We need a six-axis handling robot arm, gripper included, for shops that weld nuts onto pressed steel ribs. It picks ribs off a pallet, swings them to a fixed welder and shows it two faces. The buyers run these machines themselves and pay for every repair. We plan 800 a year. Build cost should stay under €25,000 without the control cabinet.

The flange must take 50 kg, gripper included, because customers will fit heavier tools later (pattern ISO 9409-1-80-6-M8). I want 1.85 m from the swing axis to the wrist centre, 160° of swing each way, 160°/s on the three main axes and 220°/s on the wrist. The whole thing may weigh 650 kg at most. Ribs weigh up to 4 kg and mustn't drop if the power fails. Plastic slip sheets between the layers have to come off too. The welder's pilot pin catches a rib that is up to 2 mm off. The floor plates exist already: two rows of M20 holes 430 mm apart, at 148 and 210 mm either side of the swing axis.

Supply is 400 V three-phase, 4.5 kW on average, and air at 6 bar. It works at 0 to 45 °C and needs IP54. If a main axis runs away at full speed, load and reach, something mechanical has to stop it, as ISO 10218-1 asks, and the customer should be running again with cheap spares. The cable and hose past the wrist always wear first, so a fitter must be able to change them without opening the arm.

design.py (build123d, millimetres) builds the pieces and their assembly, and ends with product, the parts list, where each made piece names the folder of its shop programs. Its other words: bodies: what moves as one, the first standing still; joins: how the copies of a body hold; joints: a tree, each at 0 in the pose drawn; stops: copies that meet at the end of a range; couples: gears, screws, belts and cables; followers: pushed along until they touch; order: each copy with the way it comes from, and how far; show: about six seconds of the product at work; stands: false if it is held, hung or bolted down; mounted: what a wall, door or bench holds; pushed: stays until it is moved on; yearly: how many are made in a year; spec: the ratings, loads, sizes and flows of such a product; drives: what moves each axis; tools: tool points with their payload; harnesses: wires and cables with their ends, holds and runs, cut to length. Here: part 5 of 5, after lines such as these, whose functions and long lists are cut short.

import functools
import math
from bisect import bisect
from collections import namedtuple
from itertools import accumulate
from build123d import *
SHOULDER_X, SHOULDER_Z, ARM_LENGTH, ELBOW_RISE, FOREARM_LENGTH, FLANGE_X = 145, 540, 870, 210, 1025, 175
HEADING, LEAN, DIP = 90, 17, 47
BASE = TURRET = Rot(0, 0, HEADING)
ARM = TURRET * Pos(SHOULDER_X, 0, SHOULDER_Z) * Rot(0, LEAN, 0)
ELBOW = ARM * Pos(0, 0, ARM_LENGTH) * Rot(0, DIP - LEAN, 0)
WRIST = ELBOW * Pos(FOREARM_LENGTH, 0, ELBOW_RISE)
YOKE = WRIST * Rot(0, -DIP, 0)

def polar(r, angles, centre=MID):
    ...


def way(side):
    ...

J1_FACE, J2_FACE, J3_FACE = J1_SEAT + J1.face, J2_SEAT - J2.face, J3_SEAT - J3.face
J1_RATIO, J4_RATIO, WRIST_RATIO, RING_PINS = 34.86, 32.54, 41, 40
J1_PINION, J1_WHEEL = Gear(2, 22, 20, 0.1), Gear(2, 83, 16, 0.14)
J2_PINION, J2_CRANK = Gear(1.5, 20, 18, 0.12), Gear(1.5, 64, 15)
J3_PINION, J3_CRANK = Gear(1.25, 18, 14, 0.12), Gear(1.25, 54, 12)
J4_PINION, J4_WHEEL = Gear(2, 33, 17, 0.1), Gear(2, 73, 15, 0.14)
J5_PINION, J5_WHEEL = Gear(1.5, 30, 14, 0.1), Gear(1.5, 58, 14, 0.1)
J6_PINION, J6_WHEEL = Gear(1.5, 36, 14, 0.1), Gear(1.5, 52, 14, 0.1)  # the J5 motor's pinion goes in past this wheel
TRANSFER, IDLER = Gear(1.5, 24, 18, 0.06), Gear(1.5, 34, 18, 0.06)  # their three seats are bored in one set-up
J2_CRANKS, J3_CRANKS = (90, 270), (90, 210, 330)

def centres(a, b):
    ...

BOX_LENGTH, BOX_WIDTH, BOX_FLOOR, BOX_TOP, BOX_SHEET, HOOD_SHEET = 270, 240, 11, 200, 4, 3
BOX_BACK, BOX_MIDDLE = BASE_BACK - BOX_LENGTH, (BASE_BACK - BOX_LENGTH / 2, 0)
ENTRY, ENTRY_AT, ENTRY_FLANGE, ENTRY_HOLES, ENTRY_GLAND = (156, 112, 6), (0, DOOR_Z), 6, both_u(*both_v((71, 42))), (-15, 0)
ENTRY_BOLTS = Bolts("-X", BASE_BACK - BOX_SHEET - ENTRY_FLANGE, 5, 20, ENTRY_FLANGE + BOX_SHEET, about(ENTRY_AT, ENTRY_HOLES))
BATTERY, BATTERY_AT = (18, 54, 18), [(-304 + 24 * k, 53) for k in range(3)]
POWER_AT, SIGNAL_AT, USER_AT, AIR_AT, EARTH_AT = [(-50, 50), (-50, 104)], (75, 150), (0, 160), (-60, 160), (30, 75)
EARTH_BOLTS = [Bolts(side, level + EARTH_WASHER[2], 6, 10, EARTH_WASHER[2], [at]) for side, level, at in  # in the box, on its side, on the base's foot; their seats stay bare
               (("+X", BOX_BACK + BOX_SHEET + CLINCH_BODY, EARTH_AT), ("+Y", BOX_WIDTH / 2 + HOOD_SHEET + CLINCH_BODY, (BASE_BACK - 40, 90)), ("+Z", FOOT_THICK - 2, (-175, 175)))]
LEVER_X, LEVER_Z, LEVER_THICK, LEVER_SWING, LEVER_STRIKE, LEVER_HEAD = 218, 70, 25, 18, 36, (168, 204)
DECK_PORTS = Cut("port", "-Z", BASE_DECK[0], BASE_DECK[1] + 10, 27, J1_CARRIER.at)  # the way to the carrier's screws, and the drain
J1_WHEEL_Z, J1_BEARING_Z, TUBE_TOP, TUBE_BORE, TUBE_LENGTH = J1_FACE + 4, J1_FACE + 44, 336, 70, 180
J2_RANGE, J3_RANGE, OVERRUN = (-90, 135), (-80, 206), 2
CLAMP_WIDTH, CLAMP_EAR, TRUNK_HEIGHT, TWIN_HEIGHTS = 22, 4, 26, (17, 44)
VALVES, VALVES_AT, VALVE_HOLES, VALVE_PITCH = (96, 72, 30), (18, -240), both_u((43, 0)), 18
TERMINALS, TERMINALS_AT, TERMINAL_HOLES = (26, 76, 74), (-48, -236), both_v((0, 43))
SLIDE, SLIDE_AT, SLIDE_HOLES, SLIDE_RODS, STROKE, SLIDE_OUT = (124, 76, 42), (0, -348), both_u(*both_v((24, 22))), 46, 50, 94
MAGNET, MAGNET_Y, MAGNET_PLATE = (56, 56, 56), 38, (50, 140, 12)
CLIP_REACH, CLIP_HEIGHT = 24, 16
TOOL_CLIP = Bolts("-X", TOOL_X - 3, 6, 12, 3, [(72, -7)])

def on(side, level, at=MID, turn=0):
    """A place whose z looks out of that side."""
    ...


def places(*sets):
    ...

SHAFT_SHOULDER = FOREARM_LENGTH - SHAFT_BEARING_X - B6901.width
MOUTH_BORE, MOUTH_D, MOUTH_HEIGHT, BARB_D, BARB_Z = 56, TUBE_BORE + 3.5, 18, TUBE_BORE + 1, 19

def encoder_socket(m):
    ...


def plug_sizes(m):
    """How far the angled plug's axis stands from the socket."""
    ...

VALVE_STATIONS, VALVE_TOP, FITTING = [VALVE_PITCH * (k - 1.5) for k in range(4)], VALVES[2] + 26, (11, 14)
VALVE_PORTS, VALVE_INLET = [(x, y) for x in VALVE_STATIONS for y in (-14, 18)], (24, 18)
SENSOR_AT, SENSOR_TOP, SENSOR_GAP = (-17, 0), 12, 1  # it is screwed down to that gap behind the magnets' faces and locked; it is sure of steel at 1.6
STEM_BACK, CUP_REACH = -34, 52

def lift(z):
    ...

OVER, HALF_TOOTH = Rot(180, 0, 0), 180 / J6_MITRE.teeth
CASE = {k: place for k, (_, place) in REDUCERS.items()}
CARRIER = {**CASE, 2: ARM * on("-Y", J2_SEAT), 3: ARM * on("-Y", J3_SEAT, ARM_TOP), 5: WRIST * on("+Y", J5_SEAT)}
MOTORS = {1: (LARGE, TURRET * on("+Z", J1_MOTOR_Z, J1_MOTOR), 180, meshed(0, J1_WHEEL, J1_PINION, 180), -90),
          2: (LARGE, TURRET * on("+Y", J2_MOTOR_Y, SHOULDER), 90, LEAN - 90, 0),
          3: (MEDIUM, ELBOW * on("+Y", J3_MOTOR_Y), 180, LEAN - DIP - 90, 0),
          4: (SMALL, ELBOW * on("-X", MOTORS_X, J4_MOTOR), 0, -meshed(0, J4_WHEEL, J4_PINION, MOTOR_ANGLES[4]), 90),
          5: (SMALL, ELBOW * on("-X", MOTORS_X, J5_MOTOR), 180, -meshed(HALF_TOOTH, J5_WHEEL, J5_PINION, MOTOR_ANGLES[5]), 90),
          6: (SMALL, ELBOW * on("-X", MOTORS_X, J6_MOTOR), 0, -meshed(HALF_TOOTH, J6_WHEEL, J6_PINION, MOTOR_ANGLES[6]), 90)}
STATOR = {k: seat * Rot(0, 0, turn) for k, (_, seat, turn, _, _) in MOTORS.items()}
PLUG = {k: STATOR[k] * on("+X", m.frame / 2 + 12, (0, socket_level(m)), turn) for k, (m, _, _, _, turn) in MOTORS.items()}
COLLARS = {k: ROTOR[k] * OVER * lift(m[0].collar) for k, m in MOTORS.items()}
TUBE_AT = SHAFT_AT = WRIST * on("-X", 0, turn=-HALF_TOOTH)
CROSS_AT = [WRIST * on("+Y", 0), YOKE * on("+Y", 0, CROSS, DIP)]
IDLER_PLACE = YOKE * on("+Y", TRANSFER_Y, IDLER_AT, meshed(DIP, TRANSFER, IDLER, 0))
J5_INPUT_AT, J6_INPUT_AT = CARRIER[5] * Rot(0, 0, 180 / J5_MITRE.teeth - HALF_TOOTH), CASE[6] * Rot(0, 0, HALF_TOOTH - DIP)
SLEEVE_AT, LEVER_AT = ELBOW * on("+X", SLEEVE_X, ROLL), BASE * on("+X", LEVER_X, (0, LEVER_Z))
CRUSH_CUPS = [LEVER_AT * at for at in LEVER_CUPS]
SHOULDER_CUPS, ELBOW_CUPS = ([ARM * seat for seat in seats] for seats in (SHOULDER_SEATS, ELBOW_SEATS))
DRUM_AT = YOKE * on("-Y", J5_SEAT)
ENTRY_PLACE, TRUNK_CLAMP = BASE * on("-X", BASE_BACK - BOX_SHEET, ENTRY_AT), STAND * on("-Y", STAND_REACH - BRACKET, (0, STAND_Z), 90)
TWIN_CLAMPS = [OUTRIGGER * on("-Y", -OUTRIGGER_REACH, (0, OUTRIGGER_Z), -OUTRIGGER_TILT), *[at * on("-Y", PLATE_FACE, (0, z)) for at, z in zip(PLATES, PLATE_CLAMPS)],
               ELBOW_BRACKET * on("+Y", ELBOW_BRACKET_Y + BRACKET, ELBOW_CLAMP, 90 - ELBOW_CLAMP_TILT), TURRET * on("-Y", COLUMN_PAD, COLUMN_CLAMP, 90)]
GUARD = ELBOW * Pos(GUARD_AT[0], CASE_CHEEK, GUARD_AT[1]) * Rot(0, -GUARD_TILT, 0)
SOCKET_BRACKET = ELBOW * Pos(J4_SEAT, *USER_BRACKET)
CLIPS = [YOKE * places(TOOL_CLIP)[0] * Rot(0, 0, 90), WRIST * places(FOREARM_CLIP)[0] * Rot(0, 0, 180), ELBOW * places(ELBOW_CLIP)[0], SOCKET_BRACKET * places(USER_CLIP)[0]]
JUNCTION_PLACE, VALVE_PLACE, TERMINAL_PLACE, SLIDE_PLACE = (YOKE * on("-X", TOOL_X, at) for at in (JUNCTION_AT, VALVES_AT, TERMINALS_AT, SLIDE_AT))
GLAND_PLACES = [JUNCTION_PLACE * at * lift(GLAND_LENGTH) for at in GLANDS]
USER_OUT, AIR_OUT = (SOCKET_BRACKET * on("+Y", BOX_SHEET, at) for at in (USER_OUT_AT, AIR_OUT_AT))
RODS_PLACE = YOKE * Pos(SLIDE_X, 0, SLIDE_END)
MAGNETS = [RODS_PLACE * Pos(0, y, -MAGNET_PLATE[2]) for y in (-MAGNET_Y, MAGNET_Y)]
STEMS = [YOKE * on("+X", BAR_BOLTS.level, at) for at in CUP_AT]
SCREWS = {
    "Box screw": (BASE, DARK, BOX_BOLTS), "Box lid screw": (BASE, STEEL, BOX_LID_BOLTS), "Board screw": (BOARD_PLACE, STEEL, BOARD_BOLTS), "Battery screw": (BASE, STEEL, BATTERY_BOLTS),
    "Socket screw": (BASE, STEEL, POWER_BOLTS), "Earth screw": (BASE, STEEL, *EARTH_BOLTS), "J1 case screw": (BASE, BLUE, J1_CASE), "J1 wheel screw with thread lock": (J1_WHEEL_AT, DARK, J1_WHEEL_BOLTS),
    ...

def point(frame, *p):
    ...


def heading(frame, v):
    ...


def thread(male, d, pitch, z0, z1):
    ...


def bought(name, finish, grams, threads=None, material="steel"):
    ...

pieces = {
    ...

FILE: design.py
    "Sensor nut": bought("lock nut M8 x 1", "nickel", 3, [thread(False, 8, 1, 0, 4)], "brass")}


def named(name, *numbers):
    return [f"{name}-{k}" for k in numbers or [1]]


def each(*names):
    """Every copy of these screws, and the first of any other piece."""
    return [f"{name}-{k + 1}" for name in names for k in range(sum(len(b.at) for b in SCREWS[name][2:]) if name in SCREWS else 1)]


MOTOR_COPY = {1: ("Large", 1), 2: ("Large", 2), 3: ("Elbow", 1), 4: ("Wrist", 1), 5: ("Wrist", 2), 6: ("Wrist", 3)}


def motor(k, *parts):
    return ["{} motor {part}-{}".format(*MOTOR_COPY[k], part=part) for part in parts or ("stator", "brake", "encoder")]


def power_plug(k):
    return f"Large power plug-{k}" if k < 3 else f"Small power plug-{k - 2}"


def case(k):
    return [f"J{k} reducer case-1", *named(f"J{k} main bearing", 1, 2)]


def reducer(k):
    return [*case(k), f"J{k} reducer carrier-1", *(named(f"J{k} reducer crank", *range(1, k + 1)) if k in (2, 3) else [f"J{k} reducer input-1"])]


def inner(number, *which):
    return named(f"Bearing {number} inner ring", *which)


def outer(number, *which):
    return named(f"Bearing {number} outer ring", *which)


FOUR = (1, 2, 3, 4)
STOP_CUPS, STOP_CUP_SCREWS = named("Shoulder crush cup", *FOUR) + named("Elbow crush cup", 1, 2), each("Buffer screw with thread lock")
CRANKS = [(k, n + 1, at) for k, pinion, crank, angles in ((2, J2_PINION, J2_CRANK, J2_CRANKS), (3, J3_PINION, J3_CRANK, J3_CRANKS))
          for n, at in enumerate(polar(centres(pinion, crank), angles))]
bodies = {
    "base": ["Base-1"],
    "stop lever": [*each("Stop lever", "Crush cup screw with thread lock"), *named("Crush cup", 1, 2)],
    "turret": [*each("Turret", "J1 reducer carrier", "J1 O-ring", "J1 carrier screw", "Cable tube", "Tube grommet", "Stop pin", "J1 motor screw", "J2 motor screw", "J2 case screw", "Clamp stand", "Shoulder bracket",
                     "Turret bracket screw with thread lock", "Twin clamp", "Trunk clamp", "Large input seal"), *outer(6910), *motor(1), *motor(2), *case(2), *named("Tube mouth", 1, 2), *named("Large power plug", 1, 2),
               *named("Large grease plug", 2, 3), "Twin clamp-5", *named("Clamp screw with thread lock", *FOUR, 9, 10)],
    "lower arm": [*each("Lower arm", "J2 reducer carrier", "J3 reducer carrier", "J2 inner screw", "J2 outer screw", "J3 carrier screw", "Harness plate screw with thread lock"),
                  *STOP_CUPS, *STOP_CUP_SCREWS,
                  *named("Large grease plug", 4, 5), *named("Harness plate", 1, 2), *named("Clinch nut", 3, 4, 5, 6), *named("Twin clamp", 2, 3), *named("Clamp screw with thread lock", 5, 6, 7, 8)],
    "elbow": [*each("Elbow housing", "Motor plate", "Elbow input seal", "J3 case screw", "J3 motor screw", "Motor plate screw", "Wrist motor screw with thread lock", "J4 case screw with thread lock", "Elbow bracket",
                    "Harness guard", "Elbow bracket screw with thread lock", "Elbow clamp screw with thread lock", "Socket bracket", "Socket bracket screw with thread lock", "User socket"),
              "Socket nut-3", "Air inlet-2", "Air inlet nut-2", *named("Conduit clip", 3, 4), *named("Clip screw with thread lock", 3, 4), *case(3), *case(4), *[c for k in (3, 4, 5, 6) for c in motor(k)],
              *named("Small power plug", *FOUR), "Dowel pin-1", "Diamond pin-1", *named("Small grease plug", 1, 2, 3), "Twin clamp-4"],
    "forearm": [*each("Forearm", "J4 reducer carrier", "J4 carrier screw", "Bearing sleeve", "Wave washer", "Tube shim", "Cross shaft shim", "Sealing cap", "Wrist hub", "Hub screw with thread lock", "J5 reducer carrier", "J5 carrier screw"),
                *outer(6906), *outer(6806), *outer(6002, 1, 2), *inner(6808), *named("Drive tube seal", 1, 2), "Small grease plug-4", "Conduit clip-2", "Clip screw with thread lock-2"],
    "wrist": [*each("Wrist yoke", "Drum cover", "J5 case screw", "Gear cheek", "Cheek seal", "Cheek cover", "Cheek screw", "Sunk cheek screw", "Cover screw", "J6 case screw", "Idler pin", "Circlip 12", "Circlip 52"), *case(5), *case(6),
              *outer(6808), *outer(6002, 3, 4), *inner(6001, 1, 2), "Cross shaft shim-2", *named("Small grease plug", 5, 6)],
    "flange": [*named("Drive pin", *FOUR), *each("Tool flange", "J6 reducer carrier", "J6 carrier screw with thread lock", "Gripper spacer", "Spacer screw", "Gripper plate", "Gripper screw", "Cup arm screw with thread lock", "Junction box", "Junction lid",
                     "Junction screw", "Lid screw", "Tool socket", "Valve block", "Terminal block", "Valve screw", "Slide cylinder", "Slide screw"),
               "Dowel pin-2", *named("Diamond pin", 2, 3), "Conduit clip-1", "Clip screw with thread lock-1", *named("Cable gland", 1, 2),
               *[c for name in ("Cup arm", "Cup stem", "Stem nut", "Suction cup") for c in named(name, *FOUR)]],
    "magnet slide": [*each("Slide rods", "Magnet screw", "Part sensor", "Sensor nut"), *named("Lifting magnet", 1, 2)],
    **{f"J{k} rotor": [*motor(k, "rotor"), *each(f"J{k} input gear", f"J{k} gear screw with thread lock"), *[*inner(6910), "Circlip 50-1"] * (k == 1)] for k in FOUR},
    **{f"J{k} rotor": [*motor(k, "rotor"), f"J{k} pinion-1", *[f"{name}-{k - 4}" for name in ("End washer", "Pinion screw with thread lock")]] for k in (5, 6)},
    **{f"J{k} centre gear": each(f"J{k} reducer input", f"J{k} wheel", f"J{k} wheel screw with thread lock") for k in (1, 4)},
    **{f"J{k} crank {n}": [f"J{k} reducer crank-{n}"] for k, n, _ in CRANKS},
    "J5 tube": [*each("J5 drive tube", "J5 wheel", "Circlip 30", "Circlip 24", "Needle bearing", "Shaft bush", "J5 bevel gear"), "Circlip 30-2", *named("Key 8x5", 1, 2), *named("Shaft shim", 1, 2), *inner(6906), *inner(6806), *outer(6901)],
    "J5 input": ["J5 reducer input-1", "J5 bevel gear-2"],
    "J6 shaft": [*each("J6 drive shaft", "J6 wheel", "J6 bevel gear", "Key 3x3", "Key 4x4", "Circlip 10"), "Circlip 12-2", *inner(6901)],
    **{f"cross shaft {n}": [*[f"{name}-{n}" for name in ("Cross shaft", "Transfer gear", "Circlip 15", "Key 5x5", "Gear shim")], *inner(6002, 2 * n - 1, 2 * n)] for n in (1, 2)},
    "idler": ["Idler gear-1", *outer(6001, 1, 2)],
    "J6 input": ["J6 reducer input-1", "J6 bevel gear-2", "Circlip 10-2"]}

PRESSED = {
    "Base-1": ["Cable tube seal-1"], "Turret-1": ["Cable tube-1", "Stop pin-1", "Large input seal-1"], "J1 input gear-1": inner(6910),
    "Elbow housing-1": ["Elbow input seal-1", "Dowel pin-1", "Diamond pin-1"], "Forearm-1": ["Bearing sleeve-1", "Sealing cap-1", "Drive tube seal-1"], "Bearing sleeve-1": ["Drive tube seal-2"],
    "Connector box-1": ["Clinch nut-1"], "Box hood-1": ["Clinch nut-2"], "Harness plate-1": named("Clinch nut", 3, 4), "Harness plate-2": named("Clinch nut", 5, 6),
    "J5 drive tube-1": ["J5 bevel gear-1", "J5 wheel-1", "Needle bearing-1", "Shaft bush-1", *inner(6906), *inner(6806)], "J5 reducer input-1": ["J5 bevel gear-2"],
    "J6 drive shaft-1": ["J6 bevel gear-1", "J6 wheel-1", *inner(6901)], "J6 reducer input-1": ["J6 bevel gear-2"], "J6 reducer carrier-1": named("Drive pin", *FOUR),
    "Cross shaft-1": ["Transfer gear-1", *inner(6002, 1, 2)], "Cross shaft-2": ["Transfer gear-2", *inner(6002, 3, 4)], "Gear cheek-1": ["Idler pin-1", "Cheek seal-1", *outer(6808)],
    "Idler gear-1": outer(6001, 1, 2), "Tool flange-1": ["Diamond pin-2", *named("Drive pin", *FOUR)], "Gripper spacer-1": ["Dowel pin-2", "Diamond pin-3"], **{f"Cup stem-{n}": [f"Suction cup-{n}"] for n in FOUR}}


def hinge(name, parent, place, moves=None, travel=None):
    return {"name": name, "type": "hinge", "on": parent, "moves": moves or name, "at": point(place), "axis": heading(place, "+Z"), **({"range": travel} if travel else {})}

# The controller limits every range. Just beyond it J1, J2 and J3 meet their crush cups.
joints = [
    hinge("J1", "base", CASE[1], "turret", [-180, 180]),
    hinge("J2", "turret", ARM * on("+Y", J2_FACE), "lower arm", [limit - LEAN for limit in J2_RANGE]),
    hinge("J3", "lower arm", CASE[3], "elbow", [limit + DIP - LEAN for limit in J3_RANGE]),
    hinge("J4", "elbow", CASE[4], "forearm", [-360, 360]),
    hinge("J5", "forearm", WRIST * on("-Y", 0), "wrist", [-125 - DIP, 125 - DIP]),
    hinge("J6", "wrist", CASE[6], "flange", [-360, 360]),
    {"name": "magnet lift", "type": "slide", "on": "flange", "moves": "magnet slide", "at": point(RODS_PLACE), "axis": heading(RODS_PLACE, "+Z"), "range": [0, STROKE]},
    {**hinge("stop lever", "base", LEVER_AT, travel=[-LEVER_SWING, LEVER_SWING]), "holds_by": ["Lever wave washer-1", "Stop lever-1"]},
    hinge("J1 centre gear", "turret", CASE[1]), hinge("J4 centre gear", "elbow", CASE[4]),
    *[hinge(f"J{k} crank {n}", "lower arm", CARRIER[k] * Pos(*at)) for k, n, at in CRANKS],
    *[hinge(f"J{k} rotor", "turret" if k < 3 else "elbow", COLLARS[k]) for k in MOTORS],
    hinge("J5 tube", "forearm", TUBE_AT), hinge("J5 input", "forearm", J5_INPUT_AT), hinge("J6 shaft", "elbow", SHAFT_AT * lift(SHAFT_SHOULDER)),
    hinge("cross shaft 1", "forearm", CROSS_AT[0]), hinge("idler", "wrist", IDLER_PLACE), hinge("cross shaft 2", "wrist", CROSS_AT[1]), hinge("J6 input", "wrist", J6_INPUT_AT)]


def couple(follows, drive, ratio, a, b, **words):
    return {"follows": follows, "drive": drive, "ratio": ratio, "between": [a, b], **words}


# The wrist is a differential: J4 carries both long shafts round, J5 carries the J6 train round, and the controller adds those turns.
# Each couple gives only its own axis' share
couples = [
    couple("J1 centre gear", "J1", J1_RATIO - 1, "J1 reducer input-1", "J1 reducer carrier-1", unit=True),
    couple("J1 rotor", "J1 centre gear", J1_WHEEL.teeth / J1_PINION.teeth, "J1 input gear-1", "J1 wheel-1"),
    *[couple(f"J{k} crank {n}", f"J{k}", RING_PINS, f"J{k} reducer crank-{n}", "J2 reducer carrier-1" if k == 2 else "J3 reducer case-1", unit=True) for k, n, _ in CRANKS],
    couple("J2 rotor", "J2", -1 - RING_PINS * J2_CRANK.teeth / J2_PINION.teeth, "J2 input gear-1", "J2 reducer crank-1", planet=True),
    couple("J3 rotor", "J3", -1 - RING_PINS * J3_CRANK.teeth / J3_PINION.teeth, "J3 input gear-1", "J3 reducer crank-1", planet=True),
    couple("J4 centre gear", "J4", J4_RATIO, "J4 reducer input-1", "J4 reducer carrier-1", unit=True),
    couple("J4 rotor", "J4 centre gear", -J4_WHEEL.teeth / J4_PINION.teeth, "J4 input gear-1", "J4 wheel-1"),
    couple("J5 input", "J5", WRIST_RATIO - 1, "J5 reducer input-1", "J5 reducer case-1", unit=True),
    couple("J5 tube", "J5 input", 1, "J5 bevel gear-1", "J5 bevel gear-2"),
    couple("J5 rotor", "J5 tube", J5_WHEEL.teeth / J5_PINION.teeth, "J5 pinion-1", "J5 wheel-1"),
    couple("J6 input", "J6", WRIST_RATIO, "J6 reducer input-1", "J6 reducer carrier-1", unit=True),
    couple("cross shaft 2", "J6 input", -1, "Cross shaft-2", "J6 bevel gear-2"),
    couple("idler", "cross shaft 2", -TRANSFER.teeth / IDLER.teeth, "Idler gear-1", "Transfer gear-2"),
    couple("cross shaft 1", "idler", -IDLER.teeth / TRANSFER.teeth, "Transfer gear-1", "Idler gear-1"),
    couple("J6 shaft", "cross shaft 1", -1, "J6 bevel gear-1", "Cross shaft-1"),
    couple("J6 rotor", "J6 shaft", J6_WHEEL.teeth / J6_PINION.teeth, "J6 pinion-1", "J6 wheel-1")]

# Rated and peak torque lie within the reducer's, and within the motor's at 85% through the gearing.
# Top speed is for moves of a second or so: above its rated speed a motor gives its rated torque only that long.
RATINGS = {1: (1960, 4900, 180), 2: (3110, 7780, 178), 3: (1180, 2980, 178), 4: (265, 660, 250), 5: (300, 900, 250), 6: (200, 610, 360)}
drives = [{"joint": f"J{k}", "by": motor(k, "stator", "rotor"), "rated": rated, "peak": peak, "speed": speed, "brake": True, **({"with": f"J{k - 1}"} if k > 4 else {})}
          for k, (rated, peak, speed) in RATINGS.items()]
drives.append({"joint": "magnet lift", "by": ["Slide cylinder-1", "Slide rods-1"], "rated": 200, "peak": 225, "speed": 300})


def put(names, frame=BASE, side="+Z", travel=150):
    return {"put": each(names) if isinstance(names, str) else names, "from": heading(frame, side), "travel": travel}


def drive_in(name, first=0, last=None):
    """One step for each set of these screws, along their own axis."""
    frame, _, *sets = SCREWS[name]
    starts = [0, *accumulate(len(b.at) for b in sets)]
    return [put(each(name)[a:z], frame, b.side, b.length + 20) for b, a, z in zip(sets, starts, starts[1:])][first:last]


def group(name, steps, frame, side="+Z", travel=200):
    return [{"group": name, "steps": steps}, put(["@" + name], frame, side, travel)]


def bearing(number, n, frame, side, travel=80):
    return put(inner(number, n) + outer(number, n), frame, side, travel)


def geared_motor(k, travel=150):
    if k < 5:
        gear = [put(f"J{k} input gear", COLLARS[k]), *drive_in(f"J{k} gear screw with thread lock")]
    else:
        gear = [put([copy], COLLARS[k]) for copy in (f"J{k} pinion-1", f"End washer-{k - 4}", f"Pinion screw with thread lock-{k - 4}")]
    if k == 1:  # its bearing is pressed on and clipped on the bench, and slides into the turret
        gear[:1] = group("J1 pinion", [put("J1 input gear"), bearing(6910, 1, COLLARS[k], "+Z"), put("Circlip 50", COLLARS[k])], COLLARS[k])
    return group(f"J{k} motor", [put(motor(k) + motor(k, "rotor")), *gear], STATOR[k], travel=travel)


def cross_shaft(n):
    at = CROSS_AT[n - 1]
    return [put([f"Cross shaft shim-{n}"], at, "-Z"), *group(f"cross shaft {n}", [put([f"Cross shaft-{n}"]), bearing(6002, 2 * n - 1, at, "+Z")], at, "-Z"), bearing(6002, 2 * n, at, "+Z"),
            put([f"Gear shim-{n}"], at), {"put": [f"Key 5x5-{n}"], "path": [[4 * v for v in heading(at, "+X")], [40 * v for v in heading(at, "+Z")]]}]


def through_hatch(name, out):
    return {"put": each(name), "path": [point(BASE, *move) for move in ((-out, 0, 0), (-1, 0, 14), (-BOX_LENGTH / 2, 0, 40), (0, 0, BOX_TOP))]}


def screwed_on(parts, where, fasteners):
    """Each part from its own side, and then its share of the screws."""
    share = len(fasteners) // len(parts)
    return [put(what, at, travel=60) for n, (part, at) in enumerate(zip(parts, where)) for what in ([part], fasteners[share * n:share * (n + 1)])]


order = [
    put("Base"), put("Cable tube seal"), put(reducer(1)), *drive_in("J1 case screw"), put("J1 O-ring", travel=30), put("J1 wheel"), *drive_in("J1 wheel screw with thread lock"),
    *group("turret", [put("Turret"), put(each("Cable tube", "Stop pin"), TURRET, "-Z"), put("Tube mouth", travel=40), put(["Tube mouth-2"], TURRET, "-Z"), put("Large input seal", TURRET, "+Y")], TURRET),
    put("J1 carrier screw", BASE, "-Z", 330), put(named("Deck plug", *range(1, len(DECK_PORTS.at) + 1)), BASE, "-Z"), put(named("Large grease plug", 1, 3), BASE, "+Y"), put(["Large grease plug-2"]),
    *group("pan", [put("Base pan"), put("Loop tray"), put(named("Tray screw with thread lock", 1, 2)), put(named("Tray nut", 1, 2), BASE, "-Z")], BASE, "-Z"), *drive_in("Pan screw"),  # the last work from below
    *group("stop lever", [put("Stop lever"), *screwed_on(named("Crush cup", 1, 2), CRUSH_CUPS, each("Crush cup screw with thread lock"))], LEVER_AT),
    put("Lever wave washer", LEVER_AT), put("Lever pivot screw with thread lock", LEVER_AT),
    *geared_motor(1, 300), *drive_in("J1 motor screw"), put(reducer(2), CASE[2]), *drive_in("J2 case screw"), *geared_motor(2), *drive_in("J2 motor screw"),
    *group("lower arm", [put("Lower arm"), *screwed_on(STOP_CUPS, SHOULDER_CUPS + ELBOW_CUPS, STOP_CUP_SCREWS)], CASE[2]),
    *drive_in("J2 inner screw"), *drive_in("J2 outer screw"),
    *group("elbow", [put("Elbow housing"), put("Elbow input seal", ELBOW, "+Y"), put(each("Dowel pin", "Diamond pin"), ELBOW, "-X", 30), put(reducer(3), CASE[3]), *drive_in("J3 case screw")], ELBOW, "+Y"),
    *drive_in("J3 carrier screw"), put(named("Large grease plug", 4, 5), ARM, "-Y"), put("Small grease plug", ELBOW, "+Y"), *geared_motor(3), *drive_in("J3 motor screw"),
    *group("forearm", [
        put("Forearm"), *group("sleeve", [put("Bearing sleeve"), put(["Drive tube seal-2"], SLEEVE_AT)], WRIST, "-X"), put("Drive tube seal", WRIST, "+X"), put("Tube shim", WRIST, "+X"),
        put(reducer(4), WRIST, "-X"), *drive_in("J4 carrier screw"), put("J4 wheel", WRIST, "-X"), *drive_in("J4 wheel screw with thread lock"),
        *group("J5 tube", [put("J5 drive tube"), put("Shaft bush", TUBE_AT, travel=450), put("Needle bearing", TUBE_AT, "-Z"), bearing(6906, 1, TUBE_AT, "-Z"), put("Key 8x5", TUBE_AT, "+X"), put("J5 bevel gear", TUBE_AT, "-Z"),
                           put("Shaft shim", TUBE_AT), *group("J6 shaft", [put("J6 drive shaft"), bearing(6901, 1, SHAFT_AT, "+Z")], TUBE_AT, travel=900), put(["Shaft shim-2"], TUBE_AT), put("Circlip 24", TUBE_AT),
                           {"put": ["Key 3x3-1"], "path": [[3 * v for v in heading(SHAFT_AT, "+X")], [40 * v for v in heading(SHAFT_AT, "-Z")]]},
                           put("J6 bevel gear", SHAFT_AT, "-Z"), put("Circlip 10", SHAFT_AT, "-Z")], WRIST, "+X", 1000),
        put(["Circlip 30-2"], TUBE_AT), put("Wave washer", TUBE_AT), bearing(6806, 1, TUBE_AT, "+Z"), put(["Key 8x5-2"], TUBE_AT, "+X"), put("J5 wheel", TUBE_AT), put("Circlip 30", TUBE_AT),  # the press backs each shaft through the knuckle
        put("Key 4x4", SHAFT_AT, "+X"), put("J6 wheel", SHAFT_AT), put(["Circlip 12-2"], SHAFT_AT), put("Sealing cap", WRIST, "+X"), put(["Small grease plug-4"], WRIST),
        *group("wrist hub", [put("Wrist hub"), *cross_shaft(1)], WRIST, "+Y"), *drive_in("Hub screw with thread lock"), put("Wrist yoke", YOKE, "+X", 200),
        *group("J5 reducer", [put(reducer(5)), put(["J5 bevel gear-2"], CASE[5])], YOKE, "-Y"), *drive_in("J5 carrier screw"),
        put("Drum cover", DRUM_AT), *drive_in("J5 case screw"), put(named("Small grease plug", 5, 6), DRUM_AT),
        *group("gear cheek", [put("Gear cheek"), put("Idler pin", YOKE, "+Y"), put("Cheek seal", YOKE, "-Y"), *cross_shaft(2)], YOKE, "+Y"),
        bearing(6808, 1, YOKE, "+Y"), put("Circlip 52", YOKE, "+Y"), *drive_in("Sunk cheek screw"), put(named("Transfer gear", 1, 2), YOKE, "+Y"),
        *group("idler", [put("Idler gear"), bearing(6001, 1, YOKE, "-Y"), bearing(6001, 2, YOKE, "+Y")], YOKE, "+Y"), put(["Circlip 12-1", *named("Circlip 15", 1, 2)], YOKE, "+Y"),
        put("Cheek cover", YOKE, "+Y"), *drive_in("Cheek screw"), *drive_in("Cover screw"),
        *group("J6 reducer", [put(reducer(6)), put(["J6 bevel gear-2"], YOKE, "-X"), put(["Circlip 10-2"], YOKE, "-X"), put(named("Drive pin", *FOUR), YOKE, "+X")], YOKE, "+X"), *drive_in("J6 case screw"),
        put("Tool flange", YOKE, "+X"), *drive_in("J6 carrier screw with thread lock")], WRIST, "+X"),
    *[put([screw], ELBOW, "+X", 60) for screw in each("J4 case screw with thread lock")], put("Motor plate", ELBOW, "-X", 40),
    *drive_in("Motor plate screw"), put(named("Small grease plug", 2, 3), ELBOW, "-X", 30),
    put("Socket bracket", ELBOW, "+X"), *drive_in("Socket bracket screw with thread lock"), put(["User socket-1", "Air inlet-2"], USER_OUT), put(["Socket nut-3", "Air inlet nut-2"], USER_OUT, "-Z", 20),
    *geared_motor(4), *geared_motor(5), *geared_motor(6), *drive_in("Wrist motor screw with thread lock"),
    *group("connector box", [put("Connector box"), put("Clinch nut", BASE, "+X", 20), *group("hood", [put("Box hood"), put(["Clinch nut-2"], BASE, "+Y", 20)], BASE)], BASE, "-X", 150),
    *drive_in("Box screw"), put(each("Power socket", "Wrist power socket"), BASE, "-X"), *drive_in("Socket screw"),
    *[put([f"Earth lock washer-{n + 1}"], BASE, b.side, 20) for n, b in enumerate(EARTH_BOLTS)], *drive_in("Earth screw"),
    put([*named("Signal socket", 1, 2), "Air inlet-1"], BASE, "-X"), put([*named("Socket nut", 1, 2), "Air inlet nut-1"], BASE, "+X", 30),
    put(named("Standoff", *FOUR)), put("Encoder board"), *drive_in("Board screw"), put(named("Backup battery", 1, 2, 3), travel=BOX_TOP), put("Battery screw", travel=BOX_TOP),
    *group("clamp stand", [put("Clamp stand"), put("Trunk clamp", TURRET, "-Y"), *drive_in("Clamp screw with thread lock", 0, 1)], TURRET, "+Y"), put("Shoulder bracket", TURRET, "-Y"),
    *drive_in("Turret bracket screw with thread lock"), *[step for n in (1, 2) for step in group(f"harness plate {n}", [put([f"Harness plate-{n}"]), put(named("Clinch nut", 2 * n + 1, 2 * n + 2), ARM, "+Y")], ARM, "-Y")],
    *drive_in("Harness plate screw with thread lock"), put(named("Twin clamp", 1, 2, 3, 5), ARM, "-Y"), *drive_in("Clamp screw with thread lock", 1),
    *group("elbow bracket", [put("Elbow bracket"), put(["Twin clamp-4"], ELBOW, "+Y", 60), *drive_in("Elbow clamp screw with thread lock")], ELBOW, "-Y"), *drive_in("Elbow bracket screw with thread lock", 0, 1),
    put("Harness guard", ELBOW, "-Y"), put(named("Elbow bracket screw with thread lock", 3, 4), ELBOW, "-Y", 200), put(["Conduit clip-2"], WRIST, "+Y"), put(named("Conduit clip", 3, 4), ELBOW, "+X"), *drive_in("Clip screw with thread lock", 1),
    *[put([power_plug(k)], PLUG[k], travel=30) for k in MOTORS],  # the plugs come fitted to the harness
    put(["Diamond pin-2"], YOKE, "+X"),
    *group("gripper", [
        put("Gripper spacer"), put(["Dowel pin-2", "Diamond pin-3"], YOKE, "+X"), put("Gripper plate", YOKE, "+X"), *drive_in("Spacer screw"),
        put(named("Cup arm", *FOUR), YOKE, "+X"), *drive_in("Cup arm screw with thread lock"), put(named("Cup stem", *FOUR), YOKE, "+X"), put(named("Stem nut", *FOUR), YOKE, "-X"),
        put(named("Suction cup", *FOUR), YOKE, "+X"), put(each("Junction box", "Valve block", "Terminal block"), YOKE, "-X"), *drive_in("Junction screw"), *drive_in("Valve screw"),
        put("Conduit clip", YOKE, "-X"), put(["Clip screw with thread lock-1"], YOKE, "-X"), put("Tool socket", YOKE, "+Y"), put(named("Cable gland", 1, 2), YOKE, "-Y"),
        *group("magnet slide", [put(each("Slide cylinder", "Slide rods")), put(named("Lifting magnet", 1, 2), YOKE, "-Z"), *drive_in("Magnet screw"), put("Part sensor", YOKE, travel=70), put("Sensor nut", YOKE, travel=20)], YOKE, "-X"),
        *drive_in("Slide screw")], YOKE, "+X"),
    *drive_in("Gripper screw"), put("Tube grommet", travel=40), through_hatch("Cable entry", 12), through_hatch("Entry screw", ENTRY_BOLTS.length + 1), put("Junction lid", YOKE, "-X", 30), *drive_in("Lid screw"),
    put("Lid gasket", travel=30), put("Box lid", travel=30), *drive_in("Box lid screw")]

# ---------------------------------------------------------------- wiring
# The cabinet, with the six drives, the brake outputs and the stop circuit that cuts them, is left out; its cables end at the connector box.
#   400 V three-phase, one drive a motor, each with its earth; at top speed a motor's own voltage is 350. Amps rated and peak:
#     power socket -> 4 mm2 to J1 (12, 30 on 40 A poles), 6 mm2 to J2 (19, 47 on 70 A poles), 2.5 mm2 to J3 (7.7, 19 on 40 A poles)
#     wrist power socket -> 1.5 mm2 to J4, J5 and J6 (4.9, 14.7 on 16 A poles)
#   24 V, 1.2 A for each of the six brakes: wrist power socket -> 0.5 mm2 pair in the motor's plug
#   earth, 6 mm2: power socket -> welded box -> strap -> base
#   24 V, 0.3 A for the encoders: first signal socket -> encoder board -> 5 V, backup battery and data pair in one screened cable to each encoder; the screens are earthed through the board's standoffs
#   23 user wires and earth, insulated for 600 V like the phases beside them: second signal socket -> conduit -> user socket on the elbow
#   24 V, 4 A for the gripper, on three user wires each way: user socket -> dress pack -> junction box -> valves, and relay terminals -> magnets and part sensor
#   air at 6 bar: inlet -> conduit -> union on the elbow -> dress pack -> valves -> slide cylinder, and ejectors -> suction cups
# At the gripper's boxes the cables end at their glands; the cores inside are left out
def end(copy, by, place, **words):
    return {"on": copy, "by": by, "at": point(place), "out": heading(place, "+Z"), "row": heading(place, "+X"), **words}


def held(copy, place, height=TRUNK_HEIGHT):
    return {"by": copy, "at": point(place, 0, 0, height), "along": heading(place, "+Y")}


def fork(frame, at, along, **words):
    return {"at": point(frame, *at), "along": heading(frame, along), **words}


def run(a, length, b, frame=BASE, *through, cover=None):
    via = [a, length, *[point(frame, *p) for p in through], b]
    return {"via": via, "cover": cover} if cover else via


def behind_panel(at, depth=14):
    return BASE * on("+X", BOX_BACK + depth, at)


def cores(*nets, amps=0.1, pins=()):
    """The cores lie in turn at both ends, unless the second has a standard's pins and colours."""
    colours = ("red", "black", "orange", "brown", "blue", "white", "yellow", "grey", "violet", "pink")
    pins = pins or [(n + 1, colours[n % len(colours)]) for n in range(len(nets))]
    return [[net, str(n + 1), str(pin), colour, amps] for n, (net, (pin, colour)) in enumerate(zip(nets, pins))]


SILVER, CONDUIT = "white sleeve", "conduit 17"
MOTOR_WIRE = {1: (4, 12), 2: (6, 19), 3: (2.5, 7.7), 4: (1.5, 4.9), 5: (1.5, 4.9), 6: (1.5, 4.9)}
TOOL_NETS = (*["TOOL24V", "TOOL0V"] * 3, "SLIDE", "VACUUM", "MAGNET", "PART")
VALVE_PINS = ((3, "blue"), (4, "black"), (2, "white"))  # the valves' A-coded M12 socket, ISO 20401: 0 V, first and second solenoid
USER_NETS = (*TOOL_NETS, *[f"USER{n}" for n in range(11, 24)], "PE")
TWIN_HOLDS = ("shoulder", "low", "high", "elbow", "column")
BOX_LEADS = {"power": 120, "wrist power": 110, "user": 135, "air": 195, "earth": 215, "b1": 165, "b2": 160, "b3": 135, "b4": 128, "b5": 115, "b6": 100}
CLIP_HOLDS = [{"by": f"Conduit clip-{n + 1}", "at": point(at, 0, -CLIP_REACH, CLIP_HEIGHT - TOOL_CLIP.grip), "along": heading(at, "+X")} for n, at in enumerate(CLIPS)]


def encoder_nets(k):
    return "+5V", "GND", f"BAT{(k + 1) // 2}", "GND", f"DATA{k}A", f"DATA{k}B", "SCREEN"


def earth_lug(n, out):
    return {"on": f"Earth screw-{n + 1}", "by": "ring M6", "at": point(BASE * places(EARTH_BOLTS[n])[0]), "out": heading(BASE, out), "row": heading(BASE, EARTH_BOLTS[n].side)}


# The harness goes down the cable tube box end first, and out through the door. Its power contacts come crimped into their modules (34 x 15), which pass the mouths
# one behind the other and are then clipped into the sockets' frames. Grommet and entry frame are closed round it last; the motor plugs pass no hole.
arm_harness = {
    "name": "Arm", "after": "Gripper screw-6",
    "ends": {"power": end("Power socket-1", "heavy-duty 13", behind_panel(POWER_AT[0], 12), amps=40, fitted_in_place=True), "earth": earth_lug(0, "+Z"),
             "wrist power": end("Wrist power socket-1", "heavy-duty 32", behind_panel(POWER_AT[1], 12), amps=16, fitted_in_place=True),
             "user": end("Signal socket-2", "M23 26", behind_panel(USER_AT)), "user out": end("User socket-1", "M23 26", USER_OUT * OVER * lift(14)),
             "air": end("Air inlet-1", "fitting", behind_panel(AIR_AT)), "air out": end("Air inlet-2", "fitting", AIR_OUT * OVER * lift(14)),
             **{f"b{k}": {"board": "Encoder board-1", "ref": f"J{k}", "keyed": "axis number on a sleeve, stepped lengths"} for k in MOTORS},
             **{f"m{k}": end(motor(k)[0], "M40 6" if k < 3 else "M23 6", PLUG[k] * on("+X", plug_sizes(m)[1], (0, plug_sizes(m)[0])), drawn=power_plug(k), keyed="axis tag")
                for k, (m, *_) in MOTORS.items()},
             **{f"e{k}": end(motor(k)[0], "M12 8", STATOR[k] * encoder_socket(m), keyed="axis tag") for k, (m, *_) in MOTORS.items()}},
    "holds": {"base fork": fork(ENTRY_PLACE, (*ENTRY_GLAND, 94), "-Z"), "base": fork(ENTRY_PLACE, (*ENTRY_GLAND, 8), "-Z", by="Cable entry-1", after="Cable entry-1"),
              "tube": fork(TURRET, (0, 0, TUBE_TOP + MOUTH_HEIGHT), "+Z", by="Tube grommet-1", after="Tube grommet-1"), "stand": held("Trunk clamp-1", TRUNK_CLAMP),
              "J2 fork": fork(TURRET, (-125, 156, 436), (-1, -0.4, 0)), "J1 fork": fork(TURRET, (-215, 60, 446), (-0.3, -1, 0)),
              **{name: held(f"Twin clamp-{n + 1}", at, TWIN_HEIGHTS[name != "elbow"]) for n, (name, at) in enumerate(zip(TWIN_HOLDS, TWIN_CLAMPS))},
              **{f"{name} c": held(f"Twin clamp-{n + 1}", at, TWIN_HEIGHTS[name == "elbow"]) for n, (name, at) in enumerate(zip(TWIN_HOLDS, TWIN_CLAMPS))},
              "guard": fork(GUARD, (0, -70, -68), (0, 4, 52), tie="Harness guard-1"),
              "top fork": fork(ELBOW, (70, -85, 312), (-1, 0.3, -0.1)), "rear fork": fork(ELBOW, (-165, 10, 215), (-0.5, 0.45, -0.7)),
              "clip": CLIP_HOLDS[2], "user fork": fork(ELBOW, (286, -44, 80), (0.2, 1, 0))},
    "runs": [*[run(name, length, "base fork") for name, length in BOX_LEADS.items()], run("base fork", 88, "base"),
             # Through J1 the wires lie greased in a wear sleeve, in a loop that glides in the tray; they twist 150 degrees each way.
             run("base", 800, "tube", BASE, (-150, -25, 72), (-70, -70, 46), (20, -85, 36), (75, -35, 40), (50, 15, 66), (8, 8, 110), (0, 0, 160), cover=SILVER),
             run("tube", 250, "stand", TURRET, (12, 35, 425), (14, 125, 438), cover=SILVER),
             run("stand", 66, "J2 fork", cover=SILVER), run("J2 fork", 140, "J1 fork", cover=SILVER),
             run("J2 fork", 350, "m2", TURRET, (-165, 165, 410), (-130, 150, 368), (-20, 128, 372), cover="sleeve"),
             run("J2 fork", 440, "e2", TURRET, (-170, 180, 420), (-110, 220, 390), (90, 205, 385)),
             run("J1 fork", 190, "m1", TURRET, (-238, 10, 490), cover="sleeve"), run("J1 fork", 375, "e1", TURRET, (-255, 30, 490), (-275, 35, 660), (-260, 8, 722)),
             run("J1 fork", 250, "column", TURRET, (-212, -70, 462), cover=SILVER), run("J1 fork", 215, "column c", TURRET, (-192, -50, 440), cover=CONDUIT),
             run("column", 410, "shoulder", TURRET, (-56, -145, 445), (-85, -200, 430), (-165, -245, 425), (-170, -320, 405), cover=SILVER),
             run("column c", 440, "shoulder c", TURRET, (-40, -115, 432), (-50, -185, 425), (-135, -215, 395), (-155, -285, 372), cover=CONDUIT),
             run("shoulder", 520, "low", ARM, (-70, -346, -65), (0, -344, 55), cover=SILVER), run("shoulder c", 520, "low c", ARM, (-70, -319, -65), (0, -317, 55), cover=CONDUIT),
             run("low", 279, "high", cover=SILVER), run("low c", 279, "high c", cover=CONDUIT),
             run("high", 684, "elbow", ARM, (-10, -378, 690), (0, -370, 820), (70, -352, 880), (165, -332, 850), cover=SILVER),
             run("high c", 668, "elbow c", ARM, (-10, -349, 690), (0, -340, 815), (70, -324, 872), (165, -304, 846), cover=CONDUIT),
             run("elbow", 345, "guard", ELBOW, (315, -312, 160), (340, -240, 205), (310, -190, 252), cover=SILVER),
             run("guard", 222, "top fork", ELBOW, (205, -148, 335), (140, -125, 325), cover="sleeve"),
             run("top fork", 260, "m5", ELBOW, (-20, -110, 305), (-80, -140, 270), cover="sleeve"),
             run("top fork", 285, "rear fork", ELBOW, (-40, -45, 300), (-120, -12, 265), cover="sleeve"),
             run("rear fork", 240, "m6", ELBOW, (-165, 90, 200), (-100, 140, 235), cover="sleeve"), run("rear fork", 285, "m4", ELBOW, (-175, 80, 160), (-110, 158, 138), cover="sleeve"),
             run("rear fork", 205, "m3", cover="sleeve"), *[run("rear fork", length, f"e{k}") for k, length in ((3, 295), (4, 135), (5, 120), (6, 84))],
             run("elbow c", 280, "clip", ELBOW, (306, -235, 143), cover=CONDUIT), run("clip", 44, "user fork", cover=CONDUIT),
             run("user fork", 74, "user out", cover="sleeve"), run("user fork", 165, "air out", ELBOW, (322, 20, 100))],
    "wires": [*[[f"M{k}{phase}", f"{'power' if k < 4 else 'wrist power'}.{4 * ((k - 1) % 3) + n + 1}", f"m{k}.{n + 1}", f"{size} mm2 {colour} flex 600 V", amps * (phase != "PE")]
                for k, (size, amps) in MOTOR_WIRE.items() for n, (phase, colour) in enumerate((("U", "red"), ("V", "white"), ("W", "black"), ("PE", "green-yellow")))],
              *[[f"BRAKE{k}{pole}", f"wrist power.{2 * k + 15 + n}", f"m{k}.{n + 5}", "0.5 mm2 yellow flex 600 V", 1.2] for k in MOTORS for n, pole in enumerate("AB")],
              ["PE", "power.13", "earth.1", "6 mm2 green-yellow flex"],
              *[[net, f"user.{n + 1}", f"user out.{n + 1}", f"0.5 mm2 {'green-yellow' if net == 'PE' else 'grey'} PTFE flex 600 V", 1.4 if n < 6 else 0.5] for n, net in enumerate(USER_NETS)]],
    "cables": [*[{"kind": "3x2x0.14 twisted-pair screened robot cable", "d": 5, "from": f"b{k}", "to": f"e{k}", "cores": cores(*encoder_nets(k))} for k in MOTORS],
               {"kind": "red PU hose 8x5", "d": 8, "from": "air", "to": "air out"}]}

# The loops round J4, J5 and J6 wear first: they unplug at the elbow and at the gripper.
dress_pack = {
    "name": "Dress pack", "after": "Gripper screw-6",
    "ends": {"user": end("User socket-1", "M23 26", USER_OUT * lift(22)), "air": end("Air inlet-2", "fitting", AIR_OUT * lift(20)),
             "box": end("Tool socket-1", "M12 12", GLAND_PLACES[0]), "valves": end("Valve block-1", "fitting", VALVE_PLACE * on("-Y", -VALVES[1] / 2 - FITTING[1], VALVE_INLET))},
    "holds": {"elbow fork": fork(SOCKET_BRACKET, (39, 128, -2), (0.2, 1, 0)), "elbow": CLIP_HOLDS[3], "forearm": CLIP_HOLDS[1], "tool": CLIP_HOLDS[0], "tool fork": fork(YOKE, (288, 96, 32), "+Z")},
    "runs": [run("user", 39, "elbow fork"), run("air", 115, "elbow fork"), run("elbow fork", 129, "elbow", cover=CONDUIT),
             run("elbow", 980, "forearm", ELBOW, (480, 300, 130), (540, 330, 300), (660, 230, 400), (745, 110, 280), cover=CONDUIT),
             run("forearm", 922, "tool", YOKE, (-55, 135, 5), (-45, 170, -150), (60, 190, -260), (200, 170, -220), (280, 110, -90), cover=CONDUIT),
             run("tool", 40, "tool fork", cover=CONDUIT),
             run("tool fork", 485, "valves", YOKE, (288, 70, 82), (288, 0, 78), (288, -68, 30), (288, -60, -50), (288, 20, -120), (287, 42, -165)),
             run("tool fork", 195, "box", YOKE, (277, 135, 100), (271, 145, 150))],
    "cables": [{"kind": "10x0.34 robot cable", "d": 7.2, "from": "user", "to": "box", "cores": cores(*TOOL_NETS, amps=1.4)[:6] + cores(*TOOL_NETS)[6:]},
               {"kind": "red PU hose 8x5", "d": 8, "from": "air", "to": "valves"}]}
earth_strap = {"name": "Earth strap", "after": "Gripper screw-6", "ends": {"box": earth_lug(1, "-Z"), "base": earth_lug(2, (-1, 1, 0))},
               "runs": [run("box", 140, "base")], "wires": [["PE", "box.1", "base.1", "6 mm2 green-yellow flex"]]}

SIGNAL_NETS = ["+24V", "GND", *[f"DATA{k}{pole}" for k in MOTORS for pole in "AB"], "SCREEN"]
signal_harness = {
    "name": "Encoder inlet", "after": "Gripper screw-6", "ends": {"socket": end("Signal socket-1", "M23 19", behind_panel(SIGNAL_AT)), "board": {"board": "Encoder board-1", "ref": "J10"}},
    "runs": [run("socket", 150, "board")], "cables": [{"kind": "7x2x0.14 twisted-pair screened cable", "d": 7.5, "from": "socket", "to": "board", "cores": cores(*SIGNAL_NETS, amps=0.3)}]}
battery_leads = [
    {"name": f"Battery {n + 1}", "after": "Gripper screw-6", "runs": [run("pack", 45 + 30 * n, "board")],
     "ends": {"pack": end(f"Backup battery-{n + 1}", "lead", BASE * on("+Z", BOX_FLOOR + BOX_SHEET + BATTERY[2], (x, y + 15 * (n - 1)))),
              "board": {"board": "Encoder board-1", "ref": f"J{7 + n}", "keyed": "interchangeable"}},
     "wires": [[f"CELL{n + 1}", "pack.1", "board.1", "AWG24 red", 0.01], ["GND", "pack.2", "board.2", "AWG24 black", 0.01]]} for n, (x, y) in enumerate(BATTERY_AT)]


def lead(name, a, b, kind, d, length, *through, nets=(), amps=0.2, pins=()):
    """One cable or hose between two units of the gripper."""
    return {"name": name, "after": "Gripper screw-6", "ends": {"a": a, "b": b}, "runs": [run("a", length, "b", YOKE, *through)],
            "cables": [{"kind": kind, "d": d, "from": "a", "to": "b", **({"cores": cores(*nets, amps=amps, pins=pins)} if nets else {})}]}


def hose(name, a, b, length, *through):
    return lead(name, a, b, "red PU hose 6x4", 6, length, *through)


def valve_port(n):
    return end("Valve block-1", "fitting", VALVE_PLACE * on("+Z", VALVE_TOP + FITTING[1], VALVE_PORTS[n]))


def stem_port(n, side):
    return end(f"Cup stem-{n + 1}", "fitting", STEMS[n] * (on(side, STEM_BACK - 6) if side == "-Z" else on(side, 4.5 * way(side), (0, STEM_BACK))))


def terminal(side, level):
    return end("Terminal block-1", "lead", TERMINAL_PLACE * on(side, way(side) * TERMINALS[1] / 2, (0, level)))


gripper_leads = [
    hose("Right cups", valve_port(1), stem_port(2, "-Z"), 280, (190, -25, -285), (205, -90, -365)),
    hose("Left cups", valve_port(7), stem_port(3, "-Z"), 230, (195, 65, -270), (205, 135, -325)),
    hose("Right upper cup", stem_port(2, "+Y"), stem_port(0, "-Y"), 660, (285, -125, -130), (280, -72, 10), (285, -100, 100)),
    hose("Left upper cup", stem_port(3, "+Y"), stem_port(1, "-Y"), 632, (295, 170, -130), (295, 165, 120)),
    hose("Slide down", valve_port(3), end("Slide cylinder-1", "fitting", SLIDE_PLACE * on("+Z", SLIDE[2], (0, -10))), 135),
    hose("Slide up", valve_port(5), end("Slide cylinder-1", "fitting", SLIDE_PLACE * on("+Z", SLIDE[2], (10, 28))), 170),
    lead("Valve lead", end("Cable gland-1", "lead", GLAND_PLACES[1]), end("Valve block-1", "M12 4", VALVE_PLACE * on("-Y", -VALVES[1] / 2, (-18, 18))), "3x0.34 cable", 4.5, 365,
         (266, -105, 110), (262, -80, -60), nets=("TOOL0V", "SLIDE", "VACUUM"), pins=VALVE_PINS),
    lead("Relay lead", end("Cable gland-2", "lead", GLAND_PLACES[2]), terminal("-Y", 50), "4x0.5 cable", 5.5, 435,
         (255, -125, 150), (245, -95, -60), nets=("TOOL24V", "TOOL0V", "MAGNET", "PART"), amps=2),
    *[lead(f"Magnet lead {n + 1}", terminal("+Y", 54 + 7 * n), end(f"Lifting magnet-{n + 1}", "lead", at * on("-X", -MAGNET[0] / 2, (0, -14))), "2x0.5 robot cable", 4.5, 265 + 15 * n,
           (215, -45 + 60 * n, -450), nets=(f"COIL{n + 1}A", f"COIL{n + 1}B"), amps=2) for n, at in enumerate(MAGNETS)],
    lead("Sensor lead", terminal("+Y", 68), end("Part sensor-1", "lead", RODS_PLACE * on("+Z", SENSOR_TOP, SENSOR_AT)), "3x0.14 robot cable", 3, 225, (225, -20, -400), nets=("TOOL24V", "TOOL0V", "PART"))]
harnesses = [arm_harness, dress_pack, earth_strap, signal_harness, *battery_leads, *gripper_leads]

product = {
    "name": "Six-axis industrial handling robot arm, 50 kg class, with magnet gripper",
    "yearly": 800,
    "pieces": pieces, "bodies": bodies, "joints": joints, "couples": couples, "drives": drives, "order": order, "harnesses": harnesses,
    # The faces that close a grease room, and the box's screws, are laid in liquid sealant, and the clinch nuts' knurls bite into their sheet
    "joins": [["Box hood-1", "Connector box-1", "weld"], ["Tube grommet-1", "Tube mouth-1", "snap"], *[[mouth, "Cable tube-1", "snap"] for mouth in named("Tube mouth", 1, 2)],
              *[[part, seat, "press"] for seat, parts in PRESSED.items() for part in parts]],
    "followers": [{"joint": "stop lever", "between": ["Stop lever-1", "Stop pin-1"], "pushed": True}],
    "stops": [*[{"joint": "magnet lift", "at": at, "between": ["Slide rods-1", "Slide cylinder-1"]} for at in (0, STROKE)],
              *[{"joint": "stop lever", "at": at, "between": [f"Crush cup-{n}", "Base-1"]} for n, at in ((1, LEVER_SWING), (2, -LEVER_SWING))],
              *[{"joint": "J2", "at": at - LEAN, "between": [f"Shoulder crush cup-{n}", "Turret-1"]} for n, at in ((2, J2_RANGE[0] - OVERRUN), (4, J2_RANGE[1] + OVERRUN))],
              *[{"joint": "J3", "at": at + DIP - LEAN, "between": [f"Elbow crush cup-{n}", "Elbow housing-1"]} for n, at in ((2, J3_RANGE[0] - OVERRUN), (1, J3_RANGE[1] + OVERRUN))]],
    "tools": [{"on": "Tool flange-1", "at": point(YOKE, FLANGE_X, 0, 0), "payload_kg": 50}],
    "show": [{"move": {"magnet lift": STROKE}, "seconds": 0.5}, {"move": {"J2": -14, "J3": 10, "J5": -24}, "seconds": 1},
             {"move": {"J1": 75, "J2": 8, "J3": 36, "J5": -28, "J6": 90}, "seconds": 1.5}, {"move": {"J4": 70, "J5": 5, "J6": 20}, "seconds": 1.2},
             {"move": {"J1": 0, "J2": -14, "J3": 10, "J4": 0, "J5": -24, "J6": 0}, "seconds": 1.5}, {"move": {"J2": 0, "J3": 0, "J5": 0, "magnet lift": 0}, "seconds": 1}],
    "stands": False, "mounted": ["Base-1"],
    "spec": {"grams": 570000 + 12000, "volts": 400, "watts": 4500, "ip": 54, "celsius": [0, 45], "mates": [["Tool flange-1", "PCD 80"]]}}  # the gripper's 12 kg are an estimate
